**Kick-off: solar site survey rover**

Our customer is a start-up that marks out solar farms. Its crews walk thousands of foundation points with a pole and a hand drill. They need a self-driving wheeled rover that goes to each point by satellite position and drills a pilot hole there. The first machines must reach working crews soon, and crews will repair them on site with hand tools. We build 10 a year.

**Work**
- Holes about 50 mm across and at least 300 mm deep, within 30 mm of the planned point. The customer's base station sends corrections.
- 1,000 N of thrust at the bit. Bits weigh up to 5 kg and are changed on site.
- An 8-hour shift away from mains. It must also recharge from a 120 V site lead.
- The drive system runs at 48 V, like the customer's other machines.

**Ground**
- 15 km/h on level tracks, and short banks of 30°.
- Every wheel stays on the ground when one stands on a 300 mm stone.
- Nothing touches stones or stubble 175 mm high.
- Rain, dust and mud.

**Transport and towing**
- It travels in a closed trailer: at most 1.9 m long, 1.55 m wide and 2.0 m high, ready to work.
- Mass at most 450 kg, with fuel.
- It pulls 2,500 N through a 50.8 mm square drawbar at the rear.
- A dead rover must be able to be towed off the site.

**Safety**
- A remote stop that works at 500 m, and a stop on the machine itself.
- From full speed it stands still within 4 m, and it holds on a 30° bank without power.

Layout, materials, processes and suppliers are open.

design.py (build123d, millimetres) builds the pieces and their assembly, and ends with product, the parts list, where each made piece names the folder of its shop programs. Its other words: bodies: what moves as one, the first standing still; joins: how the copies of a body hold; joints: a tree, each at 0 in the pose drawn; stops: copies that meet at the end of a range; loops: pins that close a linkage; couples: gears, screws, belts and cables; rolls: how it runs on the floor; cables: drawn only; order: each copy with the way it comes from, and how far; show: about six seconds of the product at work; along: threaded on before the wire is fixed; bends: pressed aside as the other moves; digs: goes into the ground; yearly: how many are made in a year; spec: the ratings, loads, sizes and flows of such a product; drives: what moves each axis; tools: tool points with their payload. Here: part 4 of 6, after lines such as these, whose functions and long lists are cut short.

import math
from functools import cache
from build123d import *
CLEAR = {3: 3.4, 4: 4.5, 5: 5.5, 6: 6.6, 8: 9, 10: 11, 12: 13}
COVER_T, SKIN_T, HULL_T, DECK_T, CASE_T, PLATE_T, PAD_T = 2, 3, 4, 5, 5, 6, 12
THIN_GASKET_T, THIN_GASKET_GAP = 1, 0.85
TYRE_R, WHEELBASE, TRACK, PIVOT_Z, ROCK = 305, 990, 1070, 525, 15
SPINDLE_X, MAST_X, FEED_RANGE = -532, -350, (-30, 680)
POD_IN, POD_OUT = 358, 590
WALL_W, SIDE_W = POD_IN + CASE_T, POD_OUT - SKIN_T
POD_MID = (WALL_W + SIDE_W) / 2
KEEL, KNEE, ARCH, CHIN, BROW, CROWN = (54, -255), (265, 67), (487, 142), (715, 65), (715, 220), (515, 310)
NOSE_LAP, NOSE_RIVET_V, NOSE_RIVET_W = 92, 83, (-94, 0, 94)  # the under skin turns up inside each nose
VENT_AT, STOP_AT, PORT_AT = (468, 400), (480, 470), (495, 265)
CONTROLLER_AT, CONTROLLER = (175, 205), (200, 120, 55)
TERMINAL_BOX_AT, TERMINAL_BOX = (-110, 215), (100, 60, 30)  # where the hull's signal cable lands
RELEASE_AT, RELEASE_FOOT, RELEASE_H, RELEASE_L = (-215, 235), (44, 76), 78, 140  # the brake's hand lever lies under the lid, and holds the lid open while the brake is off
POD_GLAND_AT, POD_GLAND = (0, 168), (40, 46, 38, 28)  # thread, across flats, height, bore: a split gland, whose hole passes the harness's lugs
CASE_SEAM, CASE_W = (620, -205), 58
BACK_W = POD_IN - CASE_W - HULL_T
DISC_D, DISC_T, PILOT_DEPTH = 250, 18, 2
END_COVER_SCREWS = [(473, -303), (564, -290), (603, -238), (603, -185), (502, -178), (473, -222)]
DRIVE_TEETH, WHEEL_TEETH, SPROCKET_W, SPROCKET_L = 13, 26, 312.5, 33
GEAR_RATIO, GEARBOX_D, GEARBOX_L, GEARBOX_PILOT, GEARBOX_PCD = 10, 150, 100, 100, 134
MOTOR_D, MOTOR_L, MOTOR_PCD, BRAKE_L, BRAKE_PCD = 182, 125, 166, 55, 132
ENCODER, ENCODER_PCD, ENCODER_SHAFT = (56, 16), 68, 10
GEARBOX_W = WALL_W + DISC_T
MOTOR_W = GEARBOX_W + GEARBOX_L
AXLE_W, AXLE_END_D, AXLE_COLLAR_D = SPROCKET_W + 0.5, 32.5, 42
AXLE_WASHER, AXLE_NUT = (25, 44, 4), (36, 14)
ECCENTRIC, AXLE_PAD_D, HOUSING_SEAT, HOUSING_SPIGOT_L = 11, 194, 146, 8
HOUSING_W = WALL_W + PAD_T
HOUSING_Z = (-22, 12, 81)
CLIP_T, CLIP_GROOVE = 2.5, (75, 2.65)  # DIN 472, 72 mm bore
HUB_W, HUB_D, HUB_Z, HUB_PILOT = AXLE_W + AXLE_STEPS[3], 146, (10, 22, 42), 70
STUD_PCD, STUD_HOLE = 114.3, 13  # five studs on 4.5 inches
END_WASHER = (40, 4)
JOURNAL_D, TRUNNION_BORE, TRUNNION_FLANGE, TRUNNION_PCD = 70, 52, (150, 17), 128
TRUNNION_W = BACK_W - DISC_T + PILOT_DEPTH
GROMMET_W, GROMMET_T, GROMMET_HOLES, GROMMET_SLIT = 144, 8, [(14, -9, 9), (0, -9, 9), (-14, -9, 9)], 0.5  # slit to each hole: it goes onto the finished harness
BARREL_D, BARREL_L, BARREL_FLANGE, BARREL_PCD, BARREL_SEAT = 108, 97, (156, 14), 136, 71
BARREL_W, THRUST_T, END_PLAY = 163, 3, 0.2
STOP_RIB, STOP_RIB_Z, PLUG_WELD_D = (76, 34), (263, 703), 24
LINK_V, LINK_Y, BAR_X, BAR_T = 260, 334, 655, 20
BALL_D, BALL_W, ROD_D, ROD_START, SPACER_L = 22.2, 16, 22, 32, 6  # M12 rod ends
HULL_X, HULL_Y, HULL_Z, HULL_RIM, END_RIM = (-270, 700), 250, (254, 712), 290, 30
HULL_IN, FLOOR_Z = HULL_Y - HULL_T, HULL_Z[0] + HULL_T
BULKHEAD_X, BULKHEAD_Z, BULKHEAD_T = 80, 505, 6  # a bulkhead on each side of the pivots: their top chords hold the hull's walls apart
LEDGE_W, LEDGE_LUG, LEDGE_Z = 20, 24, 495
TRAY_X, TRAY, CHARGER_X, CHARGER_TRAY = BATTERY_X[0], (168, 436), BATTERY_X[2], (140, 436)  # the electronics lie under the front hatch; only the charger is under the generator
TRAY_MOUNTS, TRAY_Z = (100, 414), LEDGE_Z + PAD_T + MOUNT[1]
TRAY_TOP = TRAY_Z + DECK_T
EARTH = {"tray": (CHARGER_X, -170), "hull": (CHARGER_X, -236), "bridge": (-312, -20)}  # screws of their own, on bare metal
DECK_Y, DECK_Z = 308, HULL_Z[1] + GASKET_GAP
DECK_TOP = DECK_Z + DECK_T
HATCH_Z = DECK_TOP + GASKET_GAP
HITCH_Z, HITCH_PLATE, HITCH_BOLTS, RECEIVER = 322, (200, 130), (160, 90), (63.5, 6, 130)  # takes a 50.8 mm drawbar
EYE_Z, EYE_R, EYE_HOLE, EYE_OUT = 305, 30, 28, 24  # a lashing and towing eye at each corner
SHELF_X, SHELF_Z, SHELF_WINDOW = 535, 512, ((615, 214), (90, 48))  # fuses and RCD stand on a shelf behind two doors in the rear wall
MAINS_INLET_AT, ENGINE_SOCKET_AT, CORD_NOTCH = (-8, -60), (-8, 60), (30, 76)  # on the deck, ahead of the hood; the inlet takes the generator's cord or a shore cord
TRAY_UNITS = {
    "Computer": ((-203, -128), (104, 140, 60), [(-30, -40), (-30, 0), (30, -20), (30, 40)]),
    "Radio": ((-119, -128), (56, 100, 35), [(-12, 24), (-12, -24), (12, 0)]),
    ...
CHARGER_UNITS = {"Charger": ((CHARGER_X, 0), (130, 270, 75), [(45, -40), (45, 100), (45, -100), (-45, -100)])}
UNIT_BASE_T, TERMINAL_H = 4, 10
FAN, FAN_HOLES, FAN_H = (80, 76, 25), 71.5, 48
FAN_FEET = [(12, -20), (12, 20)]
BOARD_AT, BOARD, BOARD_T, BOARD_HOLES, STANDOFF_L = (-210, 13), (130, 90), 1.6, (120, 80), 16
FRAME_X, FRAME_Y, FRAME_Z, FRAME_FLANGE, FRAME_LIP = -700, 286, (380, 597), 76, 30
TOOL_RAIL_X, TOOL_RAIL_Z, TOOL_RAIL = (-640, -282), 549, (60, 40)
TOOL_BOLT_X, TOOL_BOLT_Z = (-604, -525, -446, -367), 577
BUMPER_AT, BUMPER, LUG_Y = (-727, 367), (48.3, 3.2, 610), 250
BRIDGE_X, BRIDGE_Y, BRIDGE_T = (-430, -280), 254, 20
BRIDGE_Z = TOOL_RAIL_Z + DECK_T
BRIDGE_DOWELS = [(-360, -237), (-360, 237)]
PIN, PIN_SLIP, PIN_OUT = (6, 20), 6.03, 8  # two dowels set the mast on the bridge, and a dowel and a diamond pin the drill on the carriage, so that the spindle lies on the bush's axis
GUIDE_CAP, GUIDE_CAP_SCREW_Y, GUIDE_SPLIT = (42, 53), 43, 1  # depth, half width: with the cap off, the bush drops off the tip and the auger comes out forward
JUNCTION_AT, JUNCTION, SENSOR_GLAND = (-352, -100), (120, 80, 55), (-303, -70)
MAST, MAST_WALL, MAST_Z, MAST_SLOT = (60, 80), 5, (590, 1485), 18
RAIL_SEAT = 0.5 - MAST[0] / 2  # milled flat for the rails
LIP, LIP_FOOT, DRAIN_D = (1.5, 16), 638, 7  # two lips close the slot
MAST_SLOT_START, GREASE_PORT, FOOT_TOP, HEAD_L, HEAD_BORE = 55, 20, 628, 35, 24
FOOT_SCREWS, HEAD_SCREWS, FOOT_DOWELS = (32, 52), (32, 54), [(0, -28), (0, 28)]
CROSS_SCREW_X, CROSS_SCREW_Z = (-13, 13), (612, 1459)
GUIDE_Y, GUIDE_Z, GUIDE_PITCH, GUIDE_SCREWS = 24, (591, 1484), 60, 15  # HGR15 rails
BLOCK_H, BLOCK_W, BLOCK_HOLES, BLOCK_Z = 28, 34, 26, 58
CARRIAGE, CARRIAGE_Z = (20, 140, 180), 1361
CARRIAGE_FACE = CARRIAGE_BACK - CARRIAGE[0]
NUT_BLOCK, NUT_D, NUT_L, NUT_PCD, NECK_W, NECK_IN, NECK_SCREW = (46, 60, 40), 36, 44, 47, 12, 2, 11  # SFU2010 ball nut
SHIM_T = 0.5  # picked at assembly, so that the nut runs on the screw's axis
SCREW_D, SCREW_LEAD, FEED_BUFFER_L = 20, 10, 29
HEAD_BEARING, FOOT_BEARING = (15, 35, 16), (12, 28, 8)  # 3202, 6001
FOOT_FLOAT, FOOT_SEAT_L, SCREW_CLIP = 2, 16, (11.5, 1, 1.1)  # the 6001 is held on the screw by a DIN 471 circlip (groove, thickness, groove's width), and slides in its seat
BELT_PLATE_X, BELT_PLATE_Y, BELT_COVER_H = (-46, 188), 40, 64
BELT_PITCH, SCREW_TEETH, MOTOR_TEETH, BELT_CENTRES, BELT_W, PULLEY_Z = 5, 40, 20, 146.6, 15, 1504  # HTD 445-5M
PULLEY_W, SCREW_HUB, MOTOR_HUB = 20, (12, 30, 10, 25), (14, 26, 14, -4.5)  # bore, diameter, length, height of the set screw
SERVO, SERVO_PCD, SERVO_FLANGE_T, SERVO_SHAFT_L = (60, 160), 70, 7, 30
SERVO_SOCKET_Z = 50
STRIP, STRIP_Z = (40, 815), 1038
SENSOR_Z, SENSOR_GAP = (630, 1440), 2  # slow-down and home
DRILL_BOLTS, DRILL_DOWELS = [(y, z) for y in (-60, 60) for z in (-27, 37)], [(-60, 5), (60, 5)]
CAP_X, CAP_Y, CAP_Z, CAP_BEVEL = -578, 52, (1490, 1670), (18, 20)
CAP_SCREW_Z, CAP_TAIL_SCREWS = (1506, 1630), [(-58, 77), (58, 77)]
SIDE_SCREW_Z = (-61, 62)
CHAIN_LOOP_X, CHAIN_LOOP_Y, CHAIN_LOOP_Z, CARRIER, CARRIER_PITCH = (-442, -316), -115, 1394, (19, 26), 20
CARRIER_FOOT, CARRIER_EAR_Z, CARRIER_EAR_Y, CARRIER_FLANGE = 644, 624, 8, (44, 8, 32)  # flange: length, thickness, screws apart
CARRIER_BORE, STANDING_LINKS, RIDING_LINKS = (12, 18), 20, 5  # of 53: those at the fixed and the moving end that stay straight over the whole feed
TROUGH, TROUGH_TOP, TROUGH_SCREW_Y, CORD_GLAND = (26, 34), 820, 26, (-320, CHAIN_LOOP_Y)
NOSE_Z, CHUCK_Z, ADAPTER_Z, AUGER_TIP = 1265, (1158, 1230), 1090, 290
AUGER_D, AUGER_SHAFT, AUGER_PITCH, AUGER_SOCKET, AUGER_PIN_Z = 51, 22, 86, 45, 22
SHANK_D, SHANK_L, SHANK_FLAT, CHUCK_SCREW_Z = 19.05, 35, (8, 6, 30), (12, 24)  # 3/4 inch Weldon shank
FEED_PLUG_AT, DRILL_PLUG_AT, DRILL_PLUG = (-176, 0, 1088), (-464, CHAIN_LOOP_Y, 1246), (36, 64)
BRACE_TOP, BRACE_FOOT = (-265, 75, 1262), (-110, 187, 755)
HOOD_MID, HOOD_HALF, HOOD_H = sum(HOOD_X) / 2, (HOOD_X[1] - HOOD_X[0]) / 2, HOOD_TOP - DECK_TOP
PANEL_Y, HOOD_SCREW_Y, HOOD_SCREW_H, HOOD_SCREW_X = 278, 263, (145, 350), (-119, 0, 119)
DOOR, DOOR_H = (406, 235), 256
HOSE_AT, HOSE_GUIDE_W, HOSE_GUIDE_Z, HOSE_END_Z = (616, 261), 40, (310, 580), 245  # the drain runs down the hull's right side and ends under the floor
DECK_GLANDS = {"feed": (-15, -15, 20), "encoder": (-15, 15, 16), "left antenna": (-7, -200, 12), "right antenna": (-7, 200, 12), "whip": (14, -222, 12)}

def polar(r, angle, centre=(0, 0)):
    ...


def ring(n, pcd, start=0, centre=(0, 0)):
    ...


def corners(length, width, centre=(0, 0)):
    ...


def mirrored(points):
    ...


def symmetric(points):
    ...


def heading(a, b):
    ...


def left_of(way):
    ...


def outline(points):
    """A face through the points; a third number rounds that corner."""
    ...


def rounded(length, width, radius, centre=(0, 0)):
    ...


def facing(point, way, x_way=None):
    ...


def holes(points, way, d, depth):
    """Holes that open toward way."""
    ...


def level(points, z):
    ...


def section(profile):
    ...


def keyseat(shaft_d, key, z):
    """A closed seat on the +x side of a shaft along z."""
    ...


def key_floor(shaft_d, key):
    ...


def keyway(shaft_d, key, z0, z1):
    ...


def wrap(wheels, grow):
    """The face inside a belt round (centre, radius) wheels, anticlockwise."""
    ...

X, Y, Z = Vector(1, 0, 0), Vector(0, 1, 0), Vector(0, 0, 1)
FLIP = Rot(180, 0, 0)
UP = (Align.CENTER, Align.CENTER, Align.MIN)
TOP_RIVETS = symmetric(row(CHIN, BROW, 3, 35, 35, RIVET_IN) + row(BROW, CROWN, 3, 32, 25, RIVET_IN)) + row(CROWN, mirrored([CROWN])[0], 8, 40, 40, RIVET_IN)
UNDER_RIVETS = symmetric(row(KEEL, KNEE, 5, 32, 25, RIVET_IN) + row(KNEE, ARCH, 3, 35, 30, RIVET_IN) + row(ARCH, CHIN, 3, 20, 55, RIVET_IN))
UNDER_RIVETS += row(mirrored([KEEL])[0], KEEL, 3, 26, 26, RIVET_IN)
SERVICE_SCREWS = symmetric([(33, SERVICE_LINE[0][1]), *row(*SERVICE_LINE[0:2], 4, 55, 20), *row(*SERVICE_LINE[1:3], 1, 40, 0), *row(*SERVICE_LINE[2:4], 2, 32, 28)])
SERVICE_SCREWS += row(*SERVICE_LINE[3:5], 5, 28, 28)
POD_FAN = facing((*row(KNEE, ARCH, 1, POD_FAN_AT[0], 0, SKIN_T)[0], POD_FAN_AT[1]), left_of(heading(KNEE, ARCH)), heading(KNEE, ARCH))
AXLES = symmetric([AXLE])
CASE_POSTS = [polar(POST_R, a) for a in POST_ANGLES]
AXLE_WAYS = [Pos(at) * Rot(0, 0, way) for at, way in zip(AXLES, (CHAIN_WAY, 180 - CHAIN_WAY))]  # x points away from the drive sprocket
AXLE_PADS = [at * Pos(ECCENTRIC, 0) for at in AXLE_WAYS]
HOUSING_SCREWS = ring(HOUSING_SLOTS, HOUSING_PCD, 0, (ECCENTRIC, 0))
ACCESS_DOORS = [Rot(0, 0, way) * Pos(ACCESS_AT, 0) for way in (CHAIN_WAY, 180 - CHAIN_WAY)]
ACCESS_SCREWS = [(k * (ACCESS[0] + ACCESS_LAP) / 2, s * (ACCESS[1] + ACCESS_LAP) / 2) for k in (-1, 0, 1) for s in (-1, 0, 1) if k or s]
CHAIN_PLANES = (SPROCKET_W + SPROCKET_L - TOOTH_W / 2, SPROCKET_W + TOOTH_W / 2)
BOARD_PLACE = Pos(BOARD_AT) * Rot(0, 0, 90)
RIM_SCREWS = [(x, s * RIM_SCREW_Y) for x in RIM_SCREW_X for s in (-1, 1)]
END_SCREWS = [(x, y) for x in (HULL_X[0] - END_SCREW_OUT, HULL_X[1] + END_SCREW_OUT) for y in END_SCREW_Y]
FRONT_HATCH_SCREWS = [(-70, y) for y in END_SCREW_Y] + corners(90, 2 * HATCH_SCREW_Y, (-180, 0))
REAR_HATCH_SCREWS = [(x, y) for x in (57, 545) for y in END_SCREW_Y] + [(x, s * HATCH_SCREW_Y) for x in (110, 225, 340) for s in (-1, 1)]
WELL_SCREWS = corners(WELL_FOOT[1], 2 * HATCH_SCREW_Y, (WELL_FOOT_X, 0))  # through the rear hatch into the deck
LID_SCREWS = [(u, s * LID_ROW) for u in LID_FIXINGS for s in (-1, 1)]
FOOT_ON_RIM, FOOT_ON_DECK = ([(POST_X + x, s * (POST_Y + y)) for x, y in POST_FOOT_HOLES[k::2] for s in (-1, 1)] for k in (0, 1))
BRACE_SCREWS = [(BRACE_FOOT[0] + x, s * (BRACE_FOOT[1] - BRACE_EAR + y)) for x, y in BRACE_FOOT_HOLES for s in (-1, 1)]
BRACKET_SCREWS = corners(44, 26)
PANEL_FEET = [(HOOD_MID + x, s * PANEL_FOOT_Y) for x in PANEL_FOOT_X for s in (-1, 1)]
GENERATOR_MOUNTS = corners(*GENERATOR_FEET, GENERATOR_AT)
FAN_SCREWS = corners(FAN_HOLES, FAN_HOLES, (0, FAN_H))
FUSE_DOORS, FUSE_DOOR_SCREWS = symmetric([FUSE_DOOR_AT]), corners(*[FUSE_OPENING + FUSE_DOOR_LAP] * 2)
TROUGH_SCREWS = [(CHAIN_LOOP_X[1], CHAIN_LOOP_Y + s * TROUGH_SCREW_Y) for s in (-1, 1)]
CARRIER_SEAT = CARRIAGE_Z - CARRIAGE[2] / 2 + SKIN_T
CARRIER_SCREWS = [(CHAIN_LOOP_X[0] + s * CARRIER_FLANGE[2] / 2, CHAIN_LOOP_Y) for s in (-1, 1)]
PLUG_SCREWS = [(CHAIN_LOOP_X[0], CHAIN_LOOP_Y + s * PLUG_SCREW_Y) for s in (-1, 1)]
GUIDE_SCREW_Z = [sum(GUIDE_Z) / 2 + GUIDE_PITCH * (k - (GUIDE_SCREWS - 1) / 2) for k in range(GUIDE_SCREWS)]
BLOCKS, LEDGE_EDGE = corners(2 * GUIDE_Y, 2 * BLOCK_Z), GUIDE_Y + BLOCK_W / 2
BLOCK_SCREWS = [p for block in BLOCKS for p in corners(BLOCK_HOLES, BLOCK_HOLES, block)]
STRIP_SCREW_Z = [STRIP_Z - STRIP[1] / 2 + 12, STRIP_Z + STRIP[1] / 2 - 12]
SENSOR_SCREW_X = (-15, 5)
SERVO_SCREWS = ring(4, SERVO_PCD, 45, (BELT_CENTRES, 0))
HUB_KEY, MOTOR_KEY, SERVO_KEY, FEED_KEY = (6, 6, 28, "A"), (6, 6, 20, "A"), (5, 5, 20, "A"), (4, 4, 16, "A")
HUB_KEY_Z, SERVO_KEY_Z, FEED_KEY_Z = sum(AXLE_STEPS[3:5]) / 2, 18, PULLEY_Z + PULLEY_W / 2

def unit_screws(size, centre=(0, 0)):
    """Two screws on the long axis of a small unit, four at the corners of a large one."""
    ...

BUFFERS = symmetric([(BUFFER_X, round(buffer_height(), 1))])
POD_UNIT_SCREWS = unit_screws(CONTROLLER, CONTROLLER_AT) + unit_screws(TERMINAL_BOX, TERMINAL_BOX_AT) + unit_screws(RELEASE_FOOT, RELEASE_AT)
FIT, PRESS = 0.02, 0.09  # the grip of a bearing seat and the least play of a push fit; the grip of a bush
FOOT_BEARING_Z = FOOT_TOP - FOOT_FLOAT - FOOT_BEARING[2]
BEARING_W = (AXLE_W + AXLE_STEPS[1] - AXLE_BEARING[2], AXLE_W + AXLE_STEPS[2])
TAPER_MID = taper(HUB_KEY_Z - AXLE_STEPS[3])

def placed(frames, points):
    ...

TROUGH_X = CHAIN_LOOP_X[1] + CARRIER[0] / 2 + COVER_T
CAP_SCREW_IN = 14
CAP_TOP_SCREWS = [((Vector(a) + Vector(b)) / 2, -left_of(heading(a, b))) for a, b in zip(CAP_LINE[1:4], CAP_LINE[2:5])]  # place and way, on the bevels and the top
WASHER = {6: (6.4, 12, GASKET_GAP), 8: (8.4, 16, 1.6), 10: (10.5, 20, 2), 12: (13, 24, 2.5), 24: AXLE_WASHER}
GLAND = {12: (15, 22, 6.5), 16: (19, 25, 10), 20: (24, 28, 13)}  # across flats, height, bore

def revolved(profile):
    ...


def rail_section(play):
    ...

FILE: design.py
@cache
def make_guide_rail():
    middle = sum(GUIDE_Z) / 2
    with BuildPart() as part:
        extrude(rail_section(0), GUIDE_Z[1] - middle, both=True)
        for d, depth in ((CLEAR[4], 15), (7.5, 5.3)):
            holes([(-15, 0, z - middle) for z in GUIDE_SCREW_Z], -X, d, depth)
    return part.part


@cache
def make_guide_block():
    with BuildPart() as part:
        with BuildSketch():
            add(rounded(BLOCK_H - 4.3, BLOCK_W, 0, (-(BLOCK_H + 4.3) / 2, 0)))
            add(rail_section(0.04), mode=Mode.SUBTRACT)
        extrude(amount=30.5, both=True)
        holes([(-BLOCK_H, y, z) for y, z in corners(BLOCK_HOLES, BLOCK_HOLES)], -X, 4, 6)
    return part.part


@cache
def make_slot_lip():
    """Bonded to the mast beside its slot; drawn parted where the nut block's neck stands"""
    (thick, width), neck, reach = LIP, NECK_W / 2 + 0.1, NUT_BLOCK[2] / 2 + 2
    edge = [(0.1, GUIDE_Z[1] - CARRIAGE_Z), (0.1, 2 * reach), (neck, reach), (neck, -reach), (0.1, -2 * reach), (0.1, LIP_FOOT - CARRIAGE_Z)]
    with BuildPart() as part:
        extrude(Plane.YZ * outline([*edge, (width, edge[-1][1]), (width, edge[0][1])]), thick / 2, both=True)
    return part.part


def carrier_links(count):
    """A straight run of the energy chain, drawn as one piece"""
    with BuildPart() as part:
        with BuildSketch():
            Rectangle(*CARRIER)
            Rectangle(*CARRIER_BORE, mode=Mode.SUBTRACT)
        extrude(amount=count * CARRIER_PITCH)
        with Locations(*[Pos(0, 0, k * CARRIER_PITCH) * Rot(90, 0, 0) for k in range(1, count)]):  # the gaps between the cross bars, and the pivots
            Box(CARRIER[0], CARRIER_PITCH / 2, CARRIER_BORE[1], mode=Mode.SUBTRACT)
            Cylinder(3, CARRIER[1], mode=Mode.SUBTRACT)
    return part.part


@cache
def make_cable_carrier():
    """The fixed end's bracket and the links that stand on it."""
    back, tongue = CARRIER[0] / 2, (CARRIER[0] - CARRIER_BORE[0]) / 2
    with BuildPart() as part:
        add(carrier_links(STANDING_LINKS))
        extrude(rounded(tongue, CARRIER[1], 0, (back - tongue / 2, 0)), -30)
        holes([(back, s * CARRIER_EAR_Y, CARRIER_EAR_Z - CARRIER_FOOT) for s in (-1, 1)], X, CLEAR[4], tongue)
    return part.part


CARRIER_THREADS = [(s * CARRIER_FLANGE[2] / 2, 0, 0) for s in (-1, 1)]


@cache
def make_carrier_end():
    """The moving end's bracket and the links that ride on it."""
    with BuildPart() as part:
        add(carrier_links(RIDING_LINKS))
        with BuildSketch():
            Rectangle(CARRIER_FLANGE[0], CARRIER[1])
            Rectangle(*CARRIER_BORE, mode=Mode.SUBTRACT)
        extrude(amount=CARRIER_FLANGE[1])
        holes(CARRIER_THREADS, -Z, 4, 7)
    return part.part

@cache
def make_ball_screw():
    """z = 0 at the top of the mast tube; the ball track is left plain"""
    foot, (d, _, width), seat = FOOT_BEARING_Z - MAST_Z[1], HEAD_BEARING, PULLEY_Z - MAST_Z[1]
    end_d, end = SCREW_HUB[0] - FIT, seat + PULLEY_W + SCREW_HUB[2]
    journal, shoulder, (groove, _, gap) = FOOT_BEARING[0] + FIT / 2, foot + FOOT_BEARING[2], SCREW_CLIP
    with BuildPart() as part:
        revolve(section([(0, foot - 3), (journal, foot - 3, 0.5), (journal, foot - gap), (groove, foot - gap), (groove, foot), (journal, foot), (journal, shoulder), (16, shoulder),
                         (16, shoulder + 4), (SCREW_D, shoulder + 4, 1), (SCREW_D, -width), (d, -width),
                         (d, seat, 0.5), (end_d, seat), (end_d, end, 0.5), (0, end)]), Axis.Z)
        keyseat(SCREW_HUB[0], FEED_KEY, FEED_KEY_Z - MAST_Z[1])
    return part.part


@cache
def make_ball_nut():
    with BuildPart() as part:
        revolve(section([(SCREW_D + 0.08, -NUT_L), (NUT_D, -NUT_L, 0.5), (NUT_D, 0), (58, 0), (58, 10), (SCREW_D + 0.08, 10)]), Axis.Z)
        Box(44, 60, 120, mode=Mode.INTERSECT)
        holes(level(ring(4, NUT_PCD, 45), 10), Z, CLEAR[6], 10)
    return part.part


def pulley_r(teeth):
    return teeth * BELT_PITCH / 2 / math.pi - 0.57


def pulley(teeth, hub, key, profile, grooves):
    bore, hub_d, _, screw_z = hub
    with BuildPart() as part:
        revolve(section([(bore, profile[0][1]), *profile, (bore, profile[-1][1])]), Axis.Z)
        holes(level(ring(teeth, 2 * pulley_r(teeth) - 1), grooves[1]), Z, 3.2, grooves[1] - grooves[0])
        keyway(bore, key, profile[0][1], profile[-1][1])
        holes([(0, hub_d / 2, screw_z)], Y, 4, hub_d / 2)
    return part.part


@cache
def make_screw_pulley():
    d, (_, hub_d, hub_l, _) = 2 * pulley_r(SCREW_TEETH), SCREW_HUB
    return pulley(SCREW_TEETH, SCREW_HUB, FEED_KEY, [(d, 0), (d, PULLEY_W), (hub_d, PULLEY_W), (hub_d, PULLEY_W + hub_l)], (0, PULLEY_W))


@cache
def make_motor_pulley():
    d, (_, hub_d, hub_l, _), top = 2 * pulley_r(MOTOR_TEETH), MOTOR_HUB, PULLEY_W - 2
    return pulley(MOTOR_TEETH, MOTOR_HUB, SERVO_KEY, [(hub_d, -hub_l), (hub_d, 0), (d + 6, 0), (d + 6, 2), (d, 2), (d, top), (d + 6, top), (d + 6, PULLEY_W)], (2, top))


@cache
def make_feed_belt():
    wheels = [((0, 0), pulley_r(SCREW_TEETH)), ((BELT_CENTRES, 0), pulley_r(MOTOR_TEETH))]
    with BuildPart() as part:
        extrude(Face(wrap(wheels, 1.8).outer_wire(), [wrap(wheels, 0.02).outer_wire()]), BELT_W, dir=Z)
    return part.part


SERVO_BODY = 76


@cache
def make_feed_motor():
    side, _ = SERVO
    with BuildPart() as part:
        extrude(rounded(side, side, 5), -SERVO_FLANGE_T)
        extrude(outline(ring(8, side / math.cos(math.pi / 8), 22.5)), -SERVO_BODY)
        Cylinder(25, 3, align=UP)
        holes([(0, 0, 3)], Z, 15.1, 12)
        holes([(0, 0, -9)], Z, 34, 60)
        holes(level(ring(4, SERVO_PCD, 45), 0), Z, CLEAR[5], SERVO_FLANGE_T)
    return part.part


@cache
def make_servo_socket():
    """The motor's angled metal socket, on the flat of its housing."""
    with BuildPart() as part:
        extrude(Plane.YZ * rounded(22, 24, 3, (0, 28)), 5)
        with Locations((14, 0)):
            add(revolved([(0, 0), (22, 0, 1), (22, 14, 1), (18, 14), (18, 20), (22, 20), (22, 42, 5), (0, 42)]))
    return part.part


@cache
def make_feed_brake():
    """The servo's rear housing, with brake and encoder."""
    side, length = SERVO
    end = SERVO_BODY - length
    return revolved([(0, end), (side + 5, end, 2), (side + 5, end + 22), (side + 8, end + 22, 0.5), (side + 8, -8), (side + 12, -8), (side + 12, 0), (0, 0)])


@cache
def make_feed_rotor():
    seat, d = PULLEY_Z - MAST_Z[1] - MOTOR_HUB[2], MOTOR_HUB[0] - FIT
    with BuildPart() as part:
        revolve(section([(0, -68.8), (33, -68.8), (33, -9.2), (15, -9.2), (15, seat), (d, seat), (d, SERVO_SHAFT_L, 0.5), (0, SERVO_SHAFT_L)]), Axis.Z)
        keyseat(MOTOR_HUB[0], SERVO_KEY, SERVO_KEY_Z)
    return part.part


DRILL_FOOT, DRILL_SPLIT = CARRIAGE_FACE - SPINDLE_X, 188


@cache
def make_drill_gear_case():
    bolts, dowels = ([(DRILL_FOOT, y, CARRIAGE_Z + z - NOSE_Z) for y, z in points] for points in (DRILL_BOLTS, DRILL_DOWELS))
    with BuildPart() as part:
        revolve(section([(0, 0), (72, 0, 2), (76, 45), (98, 76), (100, 145), (0, 145)]), Axis.Z)
        add(Pos(42, 0) * Solid.revolve(Plane.XZ * outline([(0, 56), (44, 56, 14), (46, 145), (0, 145)]), 360, Axis.Z))
        for z, length, width in ((143, 146, 102), (149, 140, 96)):
            extrude(Plane.XY.offset(z) * rounded(length, width, 40, (22, 0)), 6 if z < 145 else DRILL_SPLIT - z)
        extrude(Plane.YZ.offset(DRILL_FOOT) * rounded(84, 84, 8, (0, 99)), -50)
        extrude(Plane.YZ.offset(DRILL_FOOT) * rounded(136, 86, 10, (0, 101)), -10)
        extrude(Plane.YZ.offset(DRILL_FOOT) * rounded(84, 34, 4, (0, 44)), -64)  # the foot's lower block
        holes([(DRILL_FOOT - x, -42, 41) for x in (20, 52)], -Y, 8, 84)
        with Locations(facing((15, -40, 169), -Y)):  # side handle boss
            Cylinder(18, 12, align=UP)
        with Locations((15, -48, 124)):  # gear shift
            Box(9, 10, 34)
        extrude(Plane.YZ.offset(15) * outline(symmetric([(38, 50), (50, 78), (50, 143)])), 4, both=True)  # rib between the two gear chambers
        with Locations(*[(x, s * 48, DRILL_SPLIT) for x in (-12, 50) for s in (-1, 1)], (-48, 0, DRILL_SPLIT)):  # the motor's air outlets
            Box(22, 22, 12, mode=Mode.SUBTRACT)
        holes(bolts, X, CLEAR[8], 10)
        holes(dowels, X, PIN_SLIP, 10)
        holes([(0, 0, 0)], -Z, 35.1, 70)
        holes([(0, 0, 70)], -Z, 72, 24)
    return part.part


@cache
def make_drill_motor():
    with BuildPart() as part:
        extrude(rounded(112, 84, 26, (25, 0)), 190)
        fillet(part.edges().group_by(Axis.Z)[-1], 12)
        with Locations(*[(32, y, z) for y in (-42, 42) for z in (13, 24)]):  # cooling slots
            Box(42, 10, 5, mode=Mode.SUBTRACT)
    return part.part


@cache
def make_drill_spindle():
    collar = CHUCK_Z[1] - NOSE_Z
    return revolved([(0, collar - 20), (15.875, collar - 20, 1), (15.875, collar), (36, collar), (36, collar + 10), (45, collar + 12), (45, -0.5), (35, -0.5), (35, 70.2), (70, 70.2), (70, 93.8), (0, 93.8)])


@cache
def make_chuck():
    length = CHUCK_Z[1] - CHUCK_Z[0]
    with BuildPart() as part:
        revolve(section([(SHANK_D, 0, 0.5), (46, 0, 3), (46, 32), (44, 32), (44, 36), (46, 36), (46, length, 2), (15.875, length), (15.875, length - 22), (0, length - 22),
                         (0, SHANK_L + 1), (SHANK_D, SHANK_L + 1)]), Axis.Z)
        holes([(0, -23, z) for z in CHUCK_SCREW_Z], -Y, 8, 23)
    return part.part


@cache
def make_auger():
    length = ADAPTER_Z + AUGER_SOCKET - AUGER_TIP
    blade = Face(Wire([Edge.make_line(polar(9, 0), polar(AUGER_D / 2, 7)), Edge.make_three_point_arc(*(polar(AUGER_D / 2, a) for a in (7, 16, 25))),
                       Edge.make_line(polar(AUGER_D / 2, 25), polar(9, 32)), Edge.make_line(polar(9, 32), polar(9, 0))]))
    half_turn = Solid.extrude_linear_with_rotation(blade, (0, 0, 0), (0, 0, AUGER_PITCH / 2), 180)
    with BuildPart() as part:
        revolve(section([(0, -length), (2, -length), (AUGER_SHAFT, 24 - length), (AUGER_SHAFT, 0, 1), (0, 0)]), Axis.Z)
        add([Pos(0, 0, 26 - length + k * AUGER_PITCH / 2) * Rot(0, 0, 160 + 180 * k) * half_turn for k in range(17)])
        holes([(AUGER_SHAFT, 0, AUGER_PIN_Z - AUGER_SOCKET)], X, 8.2, 2 * AUGER_SHAFT)
    return part.part


# ================================================================ where each copy goes, in the order of assembly
# Screws in tapped holes and clinch nuts, other than the knobs, go in with medium thread locker, which also seals those that lead into hull, pod or chain case.
# Axle housings, pivot housings, drive plates, pivot plates and end covers are bedded in flange sealant. Chains and bushes are greased.
PLACES, BODIES, JOINS = {}, {"hull": []}, []
BACK = Rot(0, 180, 0)


class Bench:
    """Pieces that are put together in one place. Places and ways are given in the bench's frame."""

    def __init__(self, name, body, frame=Location()):
        self.name, self.body, self.frame, self.steps = name, body, frame, []

    def aside(self, name, body=None, frame=Location()):
        return Bench(name, body or self.body, self.frame * frame)

    def point(self, p):
        return [round(v, 3) for v in (self.frame * Pos(p)).position]

    def way(self, way):
        return [round(v, 4) + 0 for v in (self.frame * Pos(way)).position - self.frame.position]

    def copy(self, piece, at, body=None):
        PLACES.setdefault(piece, []).append(self.frame * at)
        name = f"{piece}-{len(PLACES[piece])}"
        BODIES.setdefault(body or self.body, []).append(name)
        return name

    def step(self, names, way, travel, **how):
        if "path" in how:
            how["path"] = [self.way(move) for move in how["path"]]
        self.steps.append({"put": names, **({"from": self.way(way), "travel": travel} if self.steps and way else {}), **how})

    def put(self, piece, at, way=Z, travel=100, body=None, join=None, **how):
        """One copy; join is (kind, copy, ...)."""
        name = self.copy(piece, at, body)
        self.step([name], None if how else way, travel, **how)
        JOINS.extend([name, other, join[0]] for other in (join or ())[1:])
        return name

    def fasten(self, piece, points, way, travel=60, body=None, join=None, then=()):
        """Copies that stand on a face and come in square to it; then: the rest of their way out."""
        names = [self.copy(piece, facing(p, way), body) for p in points]
        self.step(names, None if then else way, travel, **({"path": [way * travel, *then]} if then else {}))
        JOINS.extend([name, join[1], join[0]] for name in names if join)
        return names

    def unit(self, way, travel, *members):
        """The parts of one bought unit, each (piece, place, body)."""
        names = [self.copy(*member) for member in members]
        self.step(names, way, travel)
        return names

    def take(self, bench, way=Z, travel=300, **how):
        self.steps.append({"group": bench.name, "steps": bench.steps})
        if len(self.steps) == 1:
            self.steps.append({"put": [f"@{bench.name}"]})
        else:
            self.step([f"@{bench.name}"], None if how else way, travel, **how)


def panel_mount(bench, piece, point, way, wall, nut_d=22, then=()):
    """then: the rest of the nut's way out."""
    name = bench.put(piece, facing(point, way), way, 80)
    bench.fasten(f"Panel nut M{nut_d}", [Vector(point) - way * wall], -way, 50, then=then)
    return name


def lay_gasket(bench, piece, at, screws, way, spacer="Washer M6", **how):
    """A gasket, and the spacer that it grips at each screw."""
    bench.put(piece, at, way, **how)
    bench.fasten(spacer, screws, way, 40)


def bearing(bench, size, at, way, travel, turning, fixed):
    return bench.unit(way, travel, (f"Bearing {size} inner", at, turning), (f"Bearing {size} outer", at, fixed))


def fit_key(bench, name, shaft_d, key, z, body=None):
    bench.put(name, Pos(key_floor(shaft_d, key), 0, z), X, 30, body)


def fit_pulley(bench, name, hub, z, body):
    bench.put(name, Pos(0, 0, z), Z, 50, body)
    bench.fasten("Set screw M4x6", [(0, (hub[0] - FIT) / 2 + 6, z + hub[3])], Y, 40, body)


def axle_cartridge(pod, wheel, at, plane):
    """Housing, axle and sprocket, with the sprocket's teeth in its chain's plane."""
    cartridge = pod.aside(f"{wheel} cartridge", frame=Pos(at.position))
    housing = cartridge.put("Axle housing", Pos(0, 0, HOUSING_W) * Rot(at.orientation))
    shaft = cartridge.aside(f"{wheel} axle", wheel)
    axle = shaft.put("Axle", Pos(0, 0, AXLE_W))
    for w, way in zip(BEARING_W, (-Z, Z)):
        inner, outer = bearing(shaft, "6207", Pos(0, 0, w), way, 90, wheel, pod.body)
        JOINS.extend([[inner, axle, "press"], [outer, housing, "press"]])
    cartridge.take(shaft, -Z, 170)
    cartridge.put("Circlip", Pos(0, 0, BEARING_W[0] - CLIP_T), -Z, 70, join=("snap", housing))
    cartridge.put("Axle seal", Pos(0, 0, HOUSING_W + HOUSING_Z[2]) * FLIP, Z, 70, join=("press", housing))
    cartridge.put("Wheel sprocket", Pos(0, 0, SPROCKET_W + SPROCKET_L) * FLIP if plane == CHAIN_PLANES[0] else Pos(0, 0, SPROCKET_W), -Z, 90, wheel)
    close_shaft(cartridge, (0, 0, SPROCKET_W), -Z, wheel)
    return cartridge


def close_shaft(bench, point, way, body):
    bench.fasten("End washer", [point], way, 60, body)
    bench.fasten("Button screw M10x25", [Vector(point) + way * END_WASHER[1]], way, 60, body)


def build_fan(bench, name, at):
    fan = bench.aside(name, frame=at)
    bracket = fan.put("Fan bracket", Location())
    fan.fasten("Clinch nut M4", [(COVER_T, y, z) for y, z in FAN_SCREWS], X, join=("press", bracket))
    fan.put("Pod fan", facing((0, 0, FAN_H), -X, Y), -X)
    fan.fasten("Cap screw M4x30", [(-FAN[2], y, z) for y, z in FAN_SCREWS], -X)
    return fan


def build_skin(pod, name, piece, rim):
    """TIG-welded: a folded band with a rim inside each edge."""
    skin, half = pod.aside(name, frame=Pos(0, 0, POD_MID)), SIDE_W - POD_MID
    band = skin.put(piece, Location())
    return skin, band, [skin.put(rim, Pos(0, 0, z), way, 40, join=("weld", band)) for z, way in ((-half, -Z), (half - SKIN_T, Z))]


def traction_unit(pod, side):
    output, rotor, gears, motor, brake = f"{side} drive", f"{side} rotor", Pos(0, 0, GEARBOX_W), Pos(0, 0, MOTOR_W), Pos(0, 0, MOTOR_W + MOTOR_L)
    unit = pod.aside(f"{side} traction unit")
    _, shaft = unit.unit(Z, 0, ("Traction motor", motor, None), ("Traction rotor", motor, rotor))
    for z in (-20, MOTOR_L + 20):
        fit_key(unit, "Motor key", 22, MOTOR_KEY, MOTOR_W + z, rotor)
    unit.unit(Z, 80, ("Motor brake", brake, None), ("Brake disc", brake, rotor))
    unit.fasten("Cap screw M6x65", level(ring(3, BRAKE_PCD, 30), MOTOR_W + MOTOR_L + BRAKE_L), Z, 90)
    encoder = brake * Pos(0, 0, BRAKE_L)
    _, disc = unit.unit(Z, 40, ("Motor encoder", encoder, None), ("Encoder disc", encoder, rotor))
    JOINS.append([disc, shaft, "press"])
    unit.fasten("Button screw M4x8", level(ring(2, ENCODER_PCD, 90), encoder.position.Z + 3), Z)
    unit.unit(-Z, 80, ("Gearbox", gears, None), ("Gearbox output", gears, output), ("Gearbox input", gears, rotor))
    unit.fasten("Cap screw M8x25", level(ring(4, MOTOR_PCD, 45), MOTOR_W - 12), -Z, 140)
    unit.put("Drive plate", Pos(0, 0, WALL_W), -Z, 100)
    unit.fasten("Cap screw M8x25", level(ring(6, GEARBOX_PCD), WALL_W + 9), -Z, 90)
    unit.put("Drive sprocket", Pos(0, 0, SPROCKET_W), -Z, 60, output)
    close_shaft(unit, (0, 0, SPROCKET_W), -Z, output)
    return unit


def pod_frame(side):
    return Rot(0, 0, 0 if side == "left" else 180) * Pos(0, 0, PIVOT_Z) * Rot(90, 0, 0)


def wheel_name(side, at):
    return f"{side} {'rear' if (at[0] > 0) == (side == 'left') else 'front'} wheel"


def build_pod(side):
    pod = Bench(f"{side} pod", f"{side} pod", pod_frame(side))
    case = pod.aside(f"{side} chain case")  # MIG-welded in a fixture
    wall = case.put("Pod wall", Pos(0, 0, POD_IN))
    for at in AXLE_PADS:
        case.put("Axle pad", at * Pos(0, 0, WALL_W), Z, join=("weld", wall))
    bands = [case.put(piece, Pos(0, 0, POD_IN - CASE_W), -Z, join=("weld", wall)) for piece in ("Case roof", "Case floor")]
    posts = [case.copy("Case post", Pos(*p, POD_IN - CASE_W)) for p in CASE_POSTS]
    case.step(posts, -Z, 100)
    JOINS.extend([post, wall, "weld"] for post in posts)
    case.put("Case back", Pos(0, 0, BACK_W), -Z, join=("weld", *bands, *posts))
    pod.take(case)
    for at, toward, plane in zip(AXLES, AXLE_WAYS, CHAIN_PLANES):  # the sprocket goes in on the seat's axis, then the spigot
        wheel, flange_w = wheel_name(side, at), HOUSING_W + HOUSING_Z[1]
        pod.take(axle_cartridge(pod, wheel, toward, plane), path=[Z * (HOUSING_SPIGOT_L + 1), heading((0, 0), at) * ECCENTRIC, Z * 120])
        pod.fasten("Washer M8", level(placed([toward], HOUSING_SCREWS), flange_w), Z, 160)
        pod.fasten("Hex screw M8x25", level(placed([toward], HOUSING_SCREWS), flange_w + WASHER[8][2]), Z, 160)
        hub = pod.aside(f"{wheel} hub", wheel, Pos(*at, HUB_W))
        flange_ = hub.put("Hub", Location())
        hub.fasten("Wheel stud", level(ring(5, STUD_PCD), HUB_Z[0]), -Z, 60, join=("press", flange_))
        pod.put("Hub key", Pos(at) * Pos(key_floor(TAPER_MID, HUB_KEY), 0, AXLE_W + HUB_KEY_Z), X, 30, wheel)
        pod.take(hub, Z, 180)
        pod.fasten("Washer M24", [(*at, HUB_W + HUB_Z[2])], Z, 60, wheel)
        pod.fasten("Axle nut", [(*at, HUB_W + HUB_Z[2] + AXLE_WASHER[2])], Z, 60, wheel)
    pod.take(traction_unit(pod, side), Z, 320)
    pod.fasten("Cap screw M10x35", level(CASE_POSTS, GEARBOX_W), Z, 400)
    for plane, hand in zip(CHAIN_PLANES, (Location(), BACK)):  # drawn round both sprockets from the access opening, and closed there with a connecting link
        pod.put("Chain", Pos(0, 0, plane) * hand, in_place="threaded")
    for cover in (Pos(0, 0, BACK_W - COVER_T), Pos(0, 0, BACK_W) * BACK):
        pod.put("End cover", cover, -Z)
    pod.fasten("Button screw M5x6", level(symmetric(END_COVER_SCREWS), BACK_W - COVER_T), -Z)
    pivot = pod.aside(f"{side} trunnion")
    pivot.put("Pivot plate", Pos(0, 0, BACK_W) * BACK)
    trunnion = pivot.put("Trunnion", Pos(0, 0, TRUNNION_W) * BACK, -Z, 40)  # with the finished harness laid in its bore and its open groove
    pivot.fasten("Cap screw M10x30", level(ring(6, TRUNNION_PCD), TRUNNION_W - TRUNNION_FLANGE[1]), -Z, 160)
    pivot.put("Trunnion grommet", Pos(0, 0, GROMMET_W), -Z, 40, join=("press", trunnion))
    pod.take(pivot, -Z, 60)
    pod.fasten("Cap screw M10x35", level(CASE_POSTS, BACK_W - DISC_T), -Z, 180)
    for door in ACCESS_DOORS:
        pod.put("Access gasket", door * Pos(0, 0, WALL_W))
        pod.put("Access cover", door * Pos(0, 0, WALL_W + THIN_GASKET_GAP))
    pod.fasten("Button screw M4x8", level(placed(ACCESS_DOORS, ACCESS_SCREWS), WALL_W + THIN_GASKET_GAP + COVER_T), Z)
    panel_mount(pod, "Split gland", (*POD_GLAND_AT, WALL_W), Z, CASE_T, POD_GLAND[0])
    pod.put("Traction controller", Pos(*CONTROLLER_AT, WALL_W), Z, 320)
    pod.put("Terminal box", Pos(*TERMINAL_BOX_AT, WALL_W), Z, 320)
    pod.unit(Z, 320, ("Release base", Pos(*RELEASE_AT, WALL_W), None), ("Release lever", Pos(*RELEASE_AT, WALL_W + RELEASE_H), None))
    pod.fasten("Cap screw M4x8", level(POD_UNIT_SCREWS, WALL_W + UNIT_BASE_T), Z, 320)

    under, keel, under_rims = build_skin(pod, f"{side} under skin", "Under skin", "Under rim")
    up, feet = left_of(heading(KNEE, ARCH)), [(POD_FAN * Pos(p)).position - Z * POD_MID for p in FAN_FEET]
    under.fasten("Clinch nut M4", [p - up * SKIN_T for p in feet], -up, 30, join=("press", keel))
    under.take(build_fan(pod, f"{side} fan", POD_FAN), up, 60)
    under.fasten("Cap screw M4x8", [p + up * COVER_T for p in feet], up, 120)
    pod.take(under, Z, 350)
    pod.fasten("Rivet 5x8", level(UNDER_RIVETS, WALL_W + SKIN_T), Z, 350)
    top, skin, top_rims = build_skin(pod, f"{side} top skin", "Top skin", "Top rim")
    JOINS.extend([[under_rims[0], wall, "glue"], [top_rims[0], wall, "glue"], [skin, keel, "glue"]])  # the riveted seams are bedded in polyurethane sealant
    top.fasten("Clinch nut M5", [(u, CROWN[1] - SKIN_T, w) for u, w in LID_SCREWS], -Y, 280, join=("press", skin))
    for a, b in ((BROW, CROWN), mirrored([BROW, CROWN])):  # bonded with structural tape
        top.put("Step plate", facing(((a[0] + b[0]) / 2, (a[1] + b[1]) / 2, 0), -left_of(heading(a, b)), heading(a, b)), Y, join=("glue", skin))
    for piece, (u, w) in (("Breather", VENT_AT), ("Stop button", STOP_AT)):
        panel_mount(top, piece, (u, CROWN[1], w - POD_MID), Y, SKIN_T)
    pod.take(top, Y, 300)
    pod.fasten("Rivet 5x8", level(TOP_RIVETS, POD_IN), -Z)
    for way in (-X, X):
        pod.fasten("Rivet 5x6", [(way.X * CHIN[0], NOSE_RIVET_V, POD_MID + w) for w in NOSE_RIVET_W], way)
    outer = pod.aside(f"{side} side plate")
    plate = outer.put("Pod side", Pos(0, 0, SIDE_W), join=("glue", top_rims[1], under_rims[1]))
    outer.fasten("Clinch nut M5", level(SERVICE_SCREWS, SIDE_W), -Z, join=("press", plate))
    panel_mount(outer, "Service port", (*PORT_AT, POD_OUT), Z, SKIN_T)
    pod.take(outer, Z, 150)
    pod.fasten("Rivet 5x6", level(TOP_RIVETS + UNDER_RIVETS, POD_OUT), Z)
    pod.put("Thrust washer", Pos(0, 0, BARREL_W + BARREL_L), -Z, 150)
    return pod


def build_strut(name, body, piece, a, b, ends):
    """A rod with a jam nut and a rod end at a and at b; ends gives each ball's axis and body."""
    link, way = Bench(name, body), (b - a).normalized()
    link.put(piece, facing((a + b) / 2, way))
    for at, inward, (axis, ball_body) in zip((a, b), (way, -way), ends):
        end = link.aside(f"{name} end {len(link.steps)}")
        end.unit(None, 0, ("Rod end", facing(at, axis - inward * axis.dot(inward), inward), None), ("Rod end ball", facing(at, axis), ball_body))
        end.put("Jam nut", facing(at + inward * ROD_START, -inward), inward, 50)
        link.take(end, -inward, 50)
    return link


def build_hull():
    hull = Bench("hull weldment", "hull")  # MIG-welded in a fixture
    tub, doublers = hull.put("Hull tub", Pos(0, 0, HULL_Z[0])), []
    for side in (-1, 1):
        hull.put("Battery rail", Pos(0, 0, FLOOR_Z + PAD_T * (side < 0)) * Rot(180 * (side < 0), 0, 0), Z, 480, join=("weld", tub))
        for x in (TRAY_X, CHARGER_X):
            hull.put("Tray ledge", Pos(x, 0, LEDGE_Z) * Rot(0, 0, 90 - 90 * side), Z, 240, join=("weld", tub))
        doublers.append(hull.put("Pivot doubler", facing((0, side * HULL_IN, PIVOT_Z), -Y * side, X), Z, 320, join=("weld", tub)))
    bulkheads = [hull.put("Bulkhead", facing((side * BULKHEAD_X, 0, BULKHEAD_Z), X * side, Y * side), Z, 250, join=("weld", tub, *doublers)) for side in (-1, 1)]
    hull.put("Socket plate", Pos(0, 0, BULKHEAD_Z), Z, 250, join=("weld", *bulkheads))
    front = hull.put("Front wall", facing((HULL_X[0] + HULL_T, 0, FLOOR_Z), -X, -Y), -X, 60, join=("weld", tub))
    rear = hull.put("Rear wall", facing((HULL_X[1] - HULL_T, 0, FLOOR_Z), X, Y), X, 60, join=("weld", tub))
    inside = HULL_X[1] - HULL_T
    hull.fasten("Clinch nut M5", [(inside, at[0] + y, at[1] + z) for at in FUSE_DOORS for y, z in FUSE_DOOR_SCREWS], -X, 30, join=("press", rear))
    spine = hull.put("Spine", Pos(inside, 0, FLOOR_Z), Z, 480, join=("weld", tub, rear))
    hull.put("Bar pad", Pos(BAR_X, 0, DECK_Z - PAD_T), Z, 40, join=("weld", spine))
    for side in (-1, 1):
        hull.put("Hitch pad", facing((inside, side * HITCH_BOLTS[0] / 2, HITCH_Z), -X, Y), path=[-X * 20, Z * 480], join=("weld", rear, spine))
    hull.put("Fuse shelf", Pos(0, 0, SHELF_Z - DECK_T), path=[-X * 100, Z * 250], join=("weld", tub, rear))
    for points, piece in ((RIM_SCREWS + FOOT_ON_RIM, tub), (END_SCREWS[:4], front), (END_SCREWS[4:], rear)):
        hull.fasten("Clinch nut M6", level(points, HULL_Z[1] - HULL_T), -Z, 30, join=("press", piece))
    for side in (-1, 1):
        for x, end, wall in zip(HULL_X, (-1, 1), (front, rear)):
            hull.put("Rim corner", facing((x, side * HULL_IN, HULL_Z[1] - HULL_T / 2), Z * side * end, X * end), Z, 40, join=("weld", tub, wall))
        for x, v in BUFFERS:
            rib = hull.put("Stop rib", Pos(x, side * HULL_Y, STOP_RIB_Z[0]) * Rot(0, 0, 90 - 90 * side), Y * side, 60, join=("weld", tub))
            hull.put("Stop post", facing((x, side * HULL_Y, PIVOT_Z + v), Y * side), Y * side, 60, join=("weld", tub, rib))
        for x, end in zip(HULL_X, (-1, 1)):
            hull.put("Lashing eye", facing((x, side * (HULL_Y + PAD_T / 2), EYE_Z), Y, X * end), X * end, 60, join=("weld", tub))
    for z in HOSE_GUIDE_Z:
        hull.put("Hose guide", Pos(*HOSE_AT, z), Y, 60, join=("weld", tub))
    return hull


def build_tool_frame():
    frame, sides = Bench("tool frame", "hull"), {}  # MAG-welded in a fixture
    bumper = frame.put("Bumper", facing((BUMPER_AT[0], -BUMPER[2] / 2, BUMPER_AT[1]), Y))
    for hand, name in ((-1, "Left"), (1, "Right")):
        lug = frame.put("Bumper lug", facing((BUMPER_AT[0], hand * LUG_Y, BUMPER_AT[1]), -Y, X), X, 60, join=("weld", bumper))
        sides[hand] = frame.put(f"{name} frame side", Pos(FRAME_X, hand * FRAME_Y, FRAME_Z[0]), Z, 60, join=("weld", lug))
        frame.put("Cargo rail", facing((FRAME_X + 8, hand * (FRAME_Y - 9) + SKIN_T / 2, FRAME_Z[1]), -Y, X), Z, 60, join=("weld", sides[hand]))
    for hand, name in ((-1, "Left"), (1, "Right")):
        frame.put(f"{name} tool rail", Pos(TOOL_RAIL_X[0], hand * (FRAME_Y - SKIN_T), TOOL_RAIL_Z), path=[-Y * hand * 120, Z * 150])
        frame.fasten("Button screw M10x20", [(x, hand * FRAME_Y, TOOL_BOLT_Z) for x in TOOL_BOLT_X], Y * hand)
        frame.fasten("Lock nut M10", [(x, hand * (FRAME_Y - SKIN_T - DECK_T), TOOL_BOLT_Z) for x in TOOL_BOLT_X], -Y * hand)
    return frame


def fit_units(bench, units, z, travel=120):
    for name, (at, _, _) in units.items():
        bench.put(name, Pos(*at, z), Z, travel)
    bench.fasten("Cap screw M4x10", [(*p, z + UNIT_BASE_T) for at, size, _ in units.values() for p in unit_screws(size, at)], Z, travel)


def build_tray():
    tray, holes_at = Bench("electronics tray", "hull"), placed([BOARD_PLACE], corners(*BOARD_HOLES))
    plate = tray.put("Tray", Pos(0, 0, TRAY_Z))
    tray.fasten("Standoff", level(holes_at, TRAY_Z), Z, join=("press", plate))
    tray.put("Control board", BOARD_PLACE * Pos(0, 0, TRAY_Z + STANDOFF_L))
    tray.fasten("Cap screw M3x8", level(holes_at, TRAY_Z + STANDOFF_L + BOARD_T), Z)
    fit_units(tray, TRAY_UNITS, TRAY_TOP)
    return tray


def build_charger_tray():
    tray = Bench("charger tray", "hull")
    tray.put("Charger tray", Pos(0, 0, TRAY_Z))
    fit_units(tray, CHARGER_UNITS, TRAY_TOP)
    tray.fasten("Cap screw M6x10", level([EARTH["tray"]], TRAY_TOP), Z)
    return tray

def build_drill_unit():
    unit, mast = Bench("drill unit", "hull"), Bench("mast", "hull", Pos(MAST_X, 0, 0))
    top, face, base = MAST_Z[1], RAIL_SEAT, BRIDGE_Z + BRIDGE_T
    tube_ = mast.put("Mast", Pos(0, 0, MAST_Z[0]))
    for side in (-1, 1):
        mast.put("Guide rail", Pos(face, side * GUIDE_Y, sum(GUIDE_Z) / 2), -X)
    mast.fasten("Cap screw M4x14", [(face - 9.7, s * GUIDE_Y, z) for z in GUIDE_SCREW_Z for s in (-1, 1)], -X)  # the left rail is clocked true to the sockets, the right one to it
    screw, seat = mast.aside("ball screw", "feed screw"), CARRIAGE_Z + NUT_BLOCK[2] / 2
    screw.unit(None, 0, ("Ball screw", Pos(0, 0, top), None), ("Ball nut", Pos(0, 0, seat), "carriage"))
    screw.put("Nut block", Pos(0, 0, CARRIAGE_Z), -Z, 800, "carriage")
    screw.fasten("Cap screw M6x20", level(ring(4, NUT_PCD, 45), seat + 10), Z, 160, "carriage")
    screw.put("Feed buffer", Pos(0, 0, seat - NUT_L - FEED_BUFFER_L), -Z, 800, "carriage", join=("glue", "Ball nut-1"))
    inner, _ = bearing(screw, "6001", Pos(0, 0, FOOT_BEARING_Z), -Z, 30, "feed screw", "hull")  # pressed on by its inner ring, up to the shoulder
    JOINS.append([inner, "Ball screw-1", "press"])
    screw.put("Screw circlip", Pos(0, 0, FOOT_BEARING_Z - SCREW_CLIP[1]), -Z, 30, join=("snap", "Ball screw-1"))
    head = screw.aside("mast head", "hull")
    block = head.put("Mast head", Pos(0, 0, top))
    inner, outer = bearing(head, "3202", Pos(0, 0, top - HEAD_BEARING[2]), Z, 40, "feed screw", "hull")
    JOINS.append([outer, block, "press"])
    head.put("Feed buffer", Pos(0, 0, top - HEAD_L - FEED_BUFFER_L), -Z, join=("glue", block))
    screw.take(head, Z, 150)
    screw.put("Screw locknut", Pos(0, 0, top), Z, 60)
    mast.take(screw, Z, 900)
    mast.put("Mast foot", Pos(0, 0, base), -Z, 120)
    for turned in (0, 180):
        mast.put("Slot lip", Pos(face - LIP[0] / 2, 0, CARRIAGE_Z) * Rot(0, 0, turned), -X, join=("glue", tube_))
    for y, z in BLOCKS:
        mast.put("Guide block", Pos(face, y, CARRIAGE_Z + z), Z, 250, "carriage")
    for side in (-1, 1):
        mast.fasten("Button screw M6x16", [(x, side * MAST[1] / 2, z) for x in CROSS_SCREW_X for z in CROSS_SCREW_Z], Y * side)
    mast.put("Belt plate", Pos(0, 0, top))
    mast.fasten("Cap screw M6x25", level(corners(*HEAD_SCREWS), top + PAD_T), Z)
    servo = mast.aside("feed servo", frame=Pos(BELT_CENTRES, 0, top))
    servo.unit(None, 0, ("Feed motor", Location(), None), ("Servo socket", Pos(SERVO[0] / 2, 0, -SERVO_SOCKET_Z), None), ("Feed brake", Pos(0, 0, -SERVO_BODY), None), ("Feed rotor", Location(), "feed rotor"))
    fit_key(servo, "Servo key", MOTOR_HUB[0], SERVO_KEY, SERVO_KEY_Z, "feed rotor")
    fit_pulley(servo, "Motor pulley", MOTOR_HUB, PULLEY_Z - top, "feed rotor")
    mast.take(servo, path=[-Z * 50, X * 150])
    mast.fasten("Cap screw M5x25", level(SERVO_SCREWS, top + PAD_T), Z)
    for side in (-1, 1):
        mast.fasten("Lock nut M5", [(x, y, top - SERVO_FLANGE_T) for x, y in SERVO_SCREWS if y * side > 0], -Z, 12, then=[Y * side * 60])
    fit_key(mast, "Feed key", SCREW_HUB[0], FEED_KEY, FEED_KEY_Z, "feed screw")
    fit_pulley(mast, "Screw pulley", SCREW_HUB, PULLEY_Z, "feed screw")
    mast.put("Feed belt", Pos(0, 0, PULLEY_Z + (PULLEY_W - BELT_W) / 2), in_place="wound")  # endless: slipped over the pulleys with the servo slid in, then tensioned
    mast.put("Belt cover", Pos(0, 0, top))
    for x, way in zip(BELT_PLATE_X, (-X, X)):
        mast.fasten("Button screw M4x8", [(x + way.X * COVER_T, 0, top + PAD_T / 2)], way)
    mast.put("Mast strip", facing((0, -MAST[1] / 2, STRIP_Z), -Y, X), -Y)
    mast.fasten("Button screw M4x6", [(0, -MAST[1] / 2 - COVER_T, z) for z in STRIP_SCREW_Z], -Y)
    for z in SENSOR_Z:
        mast.put("Limit switch", Pos(0, MAST[1] / 2, z), Y)
    mast.fasten("Button screw M4x8", [(x, MAST[1] / 2 + 4, z) for x in SENSOR_SCREW_X for z in SENSOR_Z], Y)
    mast.put("Brace bracket", Pos(MAST[0] / 2, 0, BRACE_TOP[2]), X, 300)
    mast.fasten("Cap screw M5x10", [(MAST[0] / 2 + DECK_T, y, BRACE_TOP[2] + z) for y, z in BRACKET_SCREWS], X, 300)

    bridge = unit.put("Mast bridge", Pos(MAST_X, 0, BRIDGE_Z))
    unit.fasten("Dowel 10x24", level(BRIDGE_DOWELS, BRIDGE_Z + 16), -Z, join=("press", bridge))
    unit.fasten("Dowel 6x20", [(MAST_X + x, y, base + PIN_OUT - PIN[1]) for x, y in FOOT_DOWELS], Z, join=("press", bridge))
    unit.fasten("Gland M16", level([SENSOR_GLAND, CORD_GLAND], base), Z)
    trough = unit.aside("carrier trough")
    plate = trough.put("Trough foot", Pos(*CORD_GLAND, base))
    channel = trough.put("Carrier trough", Pos(TROUGH_X, CHAIN_LOOP_Y, base + DECK_T), join=("weld", plate))
    ears = lambda x: [(x, CHAIN_LOOP_Y + s * CARRIER_EAR_Y, CARRIER_EAR_Z) for s in (-1, 1)]
    trough.fasten("Clinch nut M4", ears(TROUGH_X), X, join=("press", channel))
    unit.take(trough, Z, 60)
    unit.fasten("Cap screw M5x16", level(TROUGH_SCREWS, base + DECK_T), Z, 280)
    unit.put("Junction box", Pos(*JUNCTION_AT, BRIDGE_Z) * FLIP, -Z)
    unit.fasten("Cap screw M5x16", level(corners(JUNCTION[0] - 20, JUNCTION[1] + 16, JUNCTION_AT), BRIDGE_Z - UNIT_BASE_T), -Z, 80)
    unit.fasten("Cap screw M5x10", level([EARTH["bridge"]], BRIDGE_Z), -Z, 80)
    unit.take(mast, Z, 80)
    unit.fasten("Cap screw M8x35", level(corners(*FOOT_SCREWS, (MAST_X, 0)), BRIDGE_Z), -Z, 100)

    slide = Bench("carriage", "carriage", facing((CARRIAGE_FACE, 0, CARRIAGE_Z), -X, -Y))
    slide.steps = unit.steps
    slide.put("Neck shim", Pos(0, 0, NECK_IN - CARRIAGE[0] - SHIM_T), Z, 200)
    doweled = slide.aside("doweled carriage")
    carriage = doweled.put("Carriage", Location())
    for pin, at, z in zip(("Dowel 6x20", "Diamond pin"), DRILL_DOWELS, (PIN_OUT - PIN[1], 0)):
        doweled.put(pin, Pos(*at, z), Z, 60, join=("press", carriage))
    slide.take(doweled, Z, 200)
    slide.fasten("Cap screw M4x16", level(BLOCK_SCREWS, -9), Z, 200)
    slide.fasten("Cap screw M6x20", [(0, s * NECK_SCREW, -9) for s in (-1, 1)], Z, 200)
    drill = Bench("drill", "carriage", Pos(SPINDLE_X, 0, 0))
    drill.unit(None, 0, ("Drill gear case", Pos(0, 0, NOSE_Z), None), ("Drill motor", Pos(0, 0, NOSE_Z + DRILL_SPLIT), None), ("Drill spindle", Pos(0, 0, NOSE_Z), "spindle"))
    drill.put("Chuck", Pos(0, 0, CHUCK_Z[0]), -Z, body="spindle")
    unit.take(drill, -X, 200)
    slide.fasten("Cap screw M8x25", level(DRILL_BOLTS, 10), Z, 200)
    cap = Bench("drill cap", "carriage")
    shell = cap.put("Drill cap", facing((CAP_X + COVER_T, 0, CAP_Z[0]), X, Y))
    cap.put("Cap back", facing((CARRIAGE_FACE - HULL_T, 0, CAP_Z[0]), X, Y), X, join=("weld", shell))
    front = cap.aside("cap front")
    plate = front.put("Cap front", facing((CAP_X, 0, CAP_Z[0]), X, Y))
    for side in (-1, 1):
        front.fasten("Clinch nut M4", [(CAP_X + CAP_SCREW_IN, side * (CAP_Y - 2 * COVER_T), z) for z in CAP_SCREW_Z], -Y * side, 30, join=("press", plate))
    on_top = [(Vector(CAP_X + CAP_SCREW_IN, at.X, CAP_Z[0] + at.Y), Vector(0, out.X, out.Y)) for at, out in CAP_TOP_SCREWS]
    for at, out in on_top:
        front.fasten("Clinch nut M4", [at - out * 2 * COVER_T], -out, 20, join=("press", plate))
    cap.take(front, -X, 50)
    for at, out in on_top:
        cap.fasten("Button screw M4x8", [at], out)
    for side in (-1, 1):
        cap.fasten("Button screw M4x8", [(CAP_X + CAP_SCREW_IN, side * CAP_Y, z) for z in CAP_SCREW_Z], Y * side)
    unit.take(cap, Z, 260)
    slide.fasten("Button screw M5x12", level(CAP_TAIL_SCREWS, HULL_T), Z, 180)
    unit.put("Carrier bracket", facing((CARRIAGE_FACE, -CARRIAGE[1] / 2, CARRIAGE_Z), -Y, X), -Y, 220, "carriage")
    slide.fasten("Button screw M5x12", [(CARRIAGE[1] / 2 + SKIN_T, z, -CARRIAGE[0] / 2) for z in SIDE_SCREW_Z], X, 200)
    unit.unit(Z, 900, ("Cable carrier", Pos(CHAIN_LOOP_X[1], CHAIN_LOOP_Y, CARRIER_FOOT), None), ("Carrier end", Pos(CHAIN_LOOP_X[0], CHAIN_LOOP_Y, CARRIER_SEAT), "carriage"))
    unit.fasten("Button screw M4x8", ears(TROUGH_X - COVER_T - (CARRIER[0] - CARRIER_BORE[0]) / 2), -X, 150)
    unit.fasten("Button screw M4x8", level(CARRIER_SCREWS, CARRIER_SEAT - SKIN_T), -Z, 60, "carriage")
    unit.put("Drill plug", facing(DRILL_PLUG_AT, -X, -Y), -Y, 100, "carriage")
    unit.fasten("Button screw M4x8", level(PLUG_SCREWS, CARRIER_SEAT), Z, 450, "carriage")
    return unit


def fit_auger(rover):
    """On the standing rover, and off again the same way."""
    bit = Bench("auger", "spindle", Pos(SPINDLE_X, 0, ADAPTER_Z))
    adapter = bit.put("Auger adapter", Location())
    bit.put("Auger", Pos(0, 0, AUGER_SOCKET), -Z, 70)
    bit.put("Auger pin", facing((-20, 0, AUGER_PIN_Z), X, Y), -X, 70, join=("press", adapter))
    rover.take(bit, path=[-Z * (SHANK_L + 10), -X * 110, Z * 1200])
    rover.fasten("Set screw M8x12", [(SPINDLE_X, -SHANK_FLAT[0] - 12, CHUCK_Z[0] + z) for z in CHUCK_SCREW_Z], -Y, 40, "spindle")
    bush = rover.put("Guide bush", Pos(SPINDLE_X, 0, BRIDGE_Z + BRIDGE_T), path=[-Z * (BRIDGE_Z + BRIDGE_T + 20 - AUGER_TIP), -X * 400])
    rover.put("Guide cap", Pos(SPINDLE_X, 0, BRIDGE_Z), -X, 300, join=("clamp", bush))
    rover.fasten("Cap screw M8x60", [(SPINDLE_X - GUIDE_CAP[0], s * GUIDE_CAP_SCREW_Y, BRIDGE_Z + BRIDGE_T / 2) for s in (-1, 1)], -X, 300)


def build_deck():
    deck = Bench("deck", "hull")
    plate = deck.put("Deck", Pos(0, 0, DECK_Z))
    deck.fasten("Clinch nut M6", level(FOOT_ON_DECK + FRONT_HATCH_SCREWS + REAR_HATCH_SCREWS + WELL_SCREWS, DECK_Z), -Z, join=("press", plate))
    deck.fasten("Clinch nut M5", level(PANEL_FEET, DECK_Z), -Z, join=("press", plate))
    for size in GLAND:
        deck.fasten(f"Gland M{size}", [(x, y, DECK_TOP) for x, y, d in DECK_GLANDS.values() if d == size], Z)
    panel_mount(deck, "Mains inlet", (*MAINS_INLET_AT, DECK_TOP), Z, DECK_T)
    panel_mount(deck, "Signal socket", (*ENGINE_SOCKET_AT, DECK_TOP), Z, DECK_T, 16)
    return deck


def build_front_hatch():
    hatch = Bench("front hatch", "hull")
    plate = hatch.put("Front hatch", Pos(0, 0, HATCH_Z))
    hatch.fasten("Clinch nut M6", level(BRACE_SCREWS, HATCH_Z), -Z, join=("press", plate))
    return hatch


def build_rear_hatch():
    hatch = Bench("rear hatch", "hull")
    plate = hatch.put("Rear hatch", Pos(0, 0, HATCH_Z))
    hatch.fasten("Clinch nut M6", level(GENERATOR_MOUNTS, HATCH_Z), -Z, join=("press", plate))
    return hatch


def hood_end(side):
    return facing((HOOD_MID, side * PANEL_Y, DECK_TOP), Y * side, -X * side)


def on_door(points, z):
    return [(x, DOOR_H + y, z) for x, y in points]
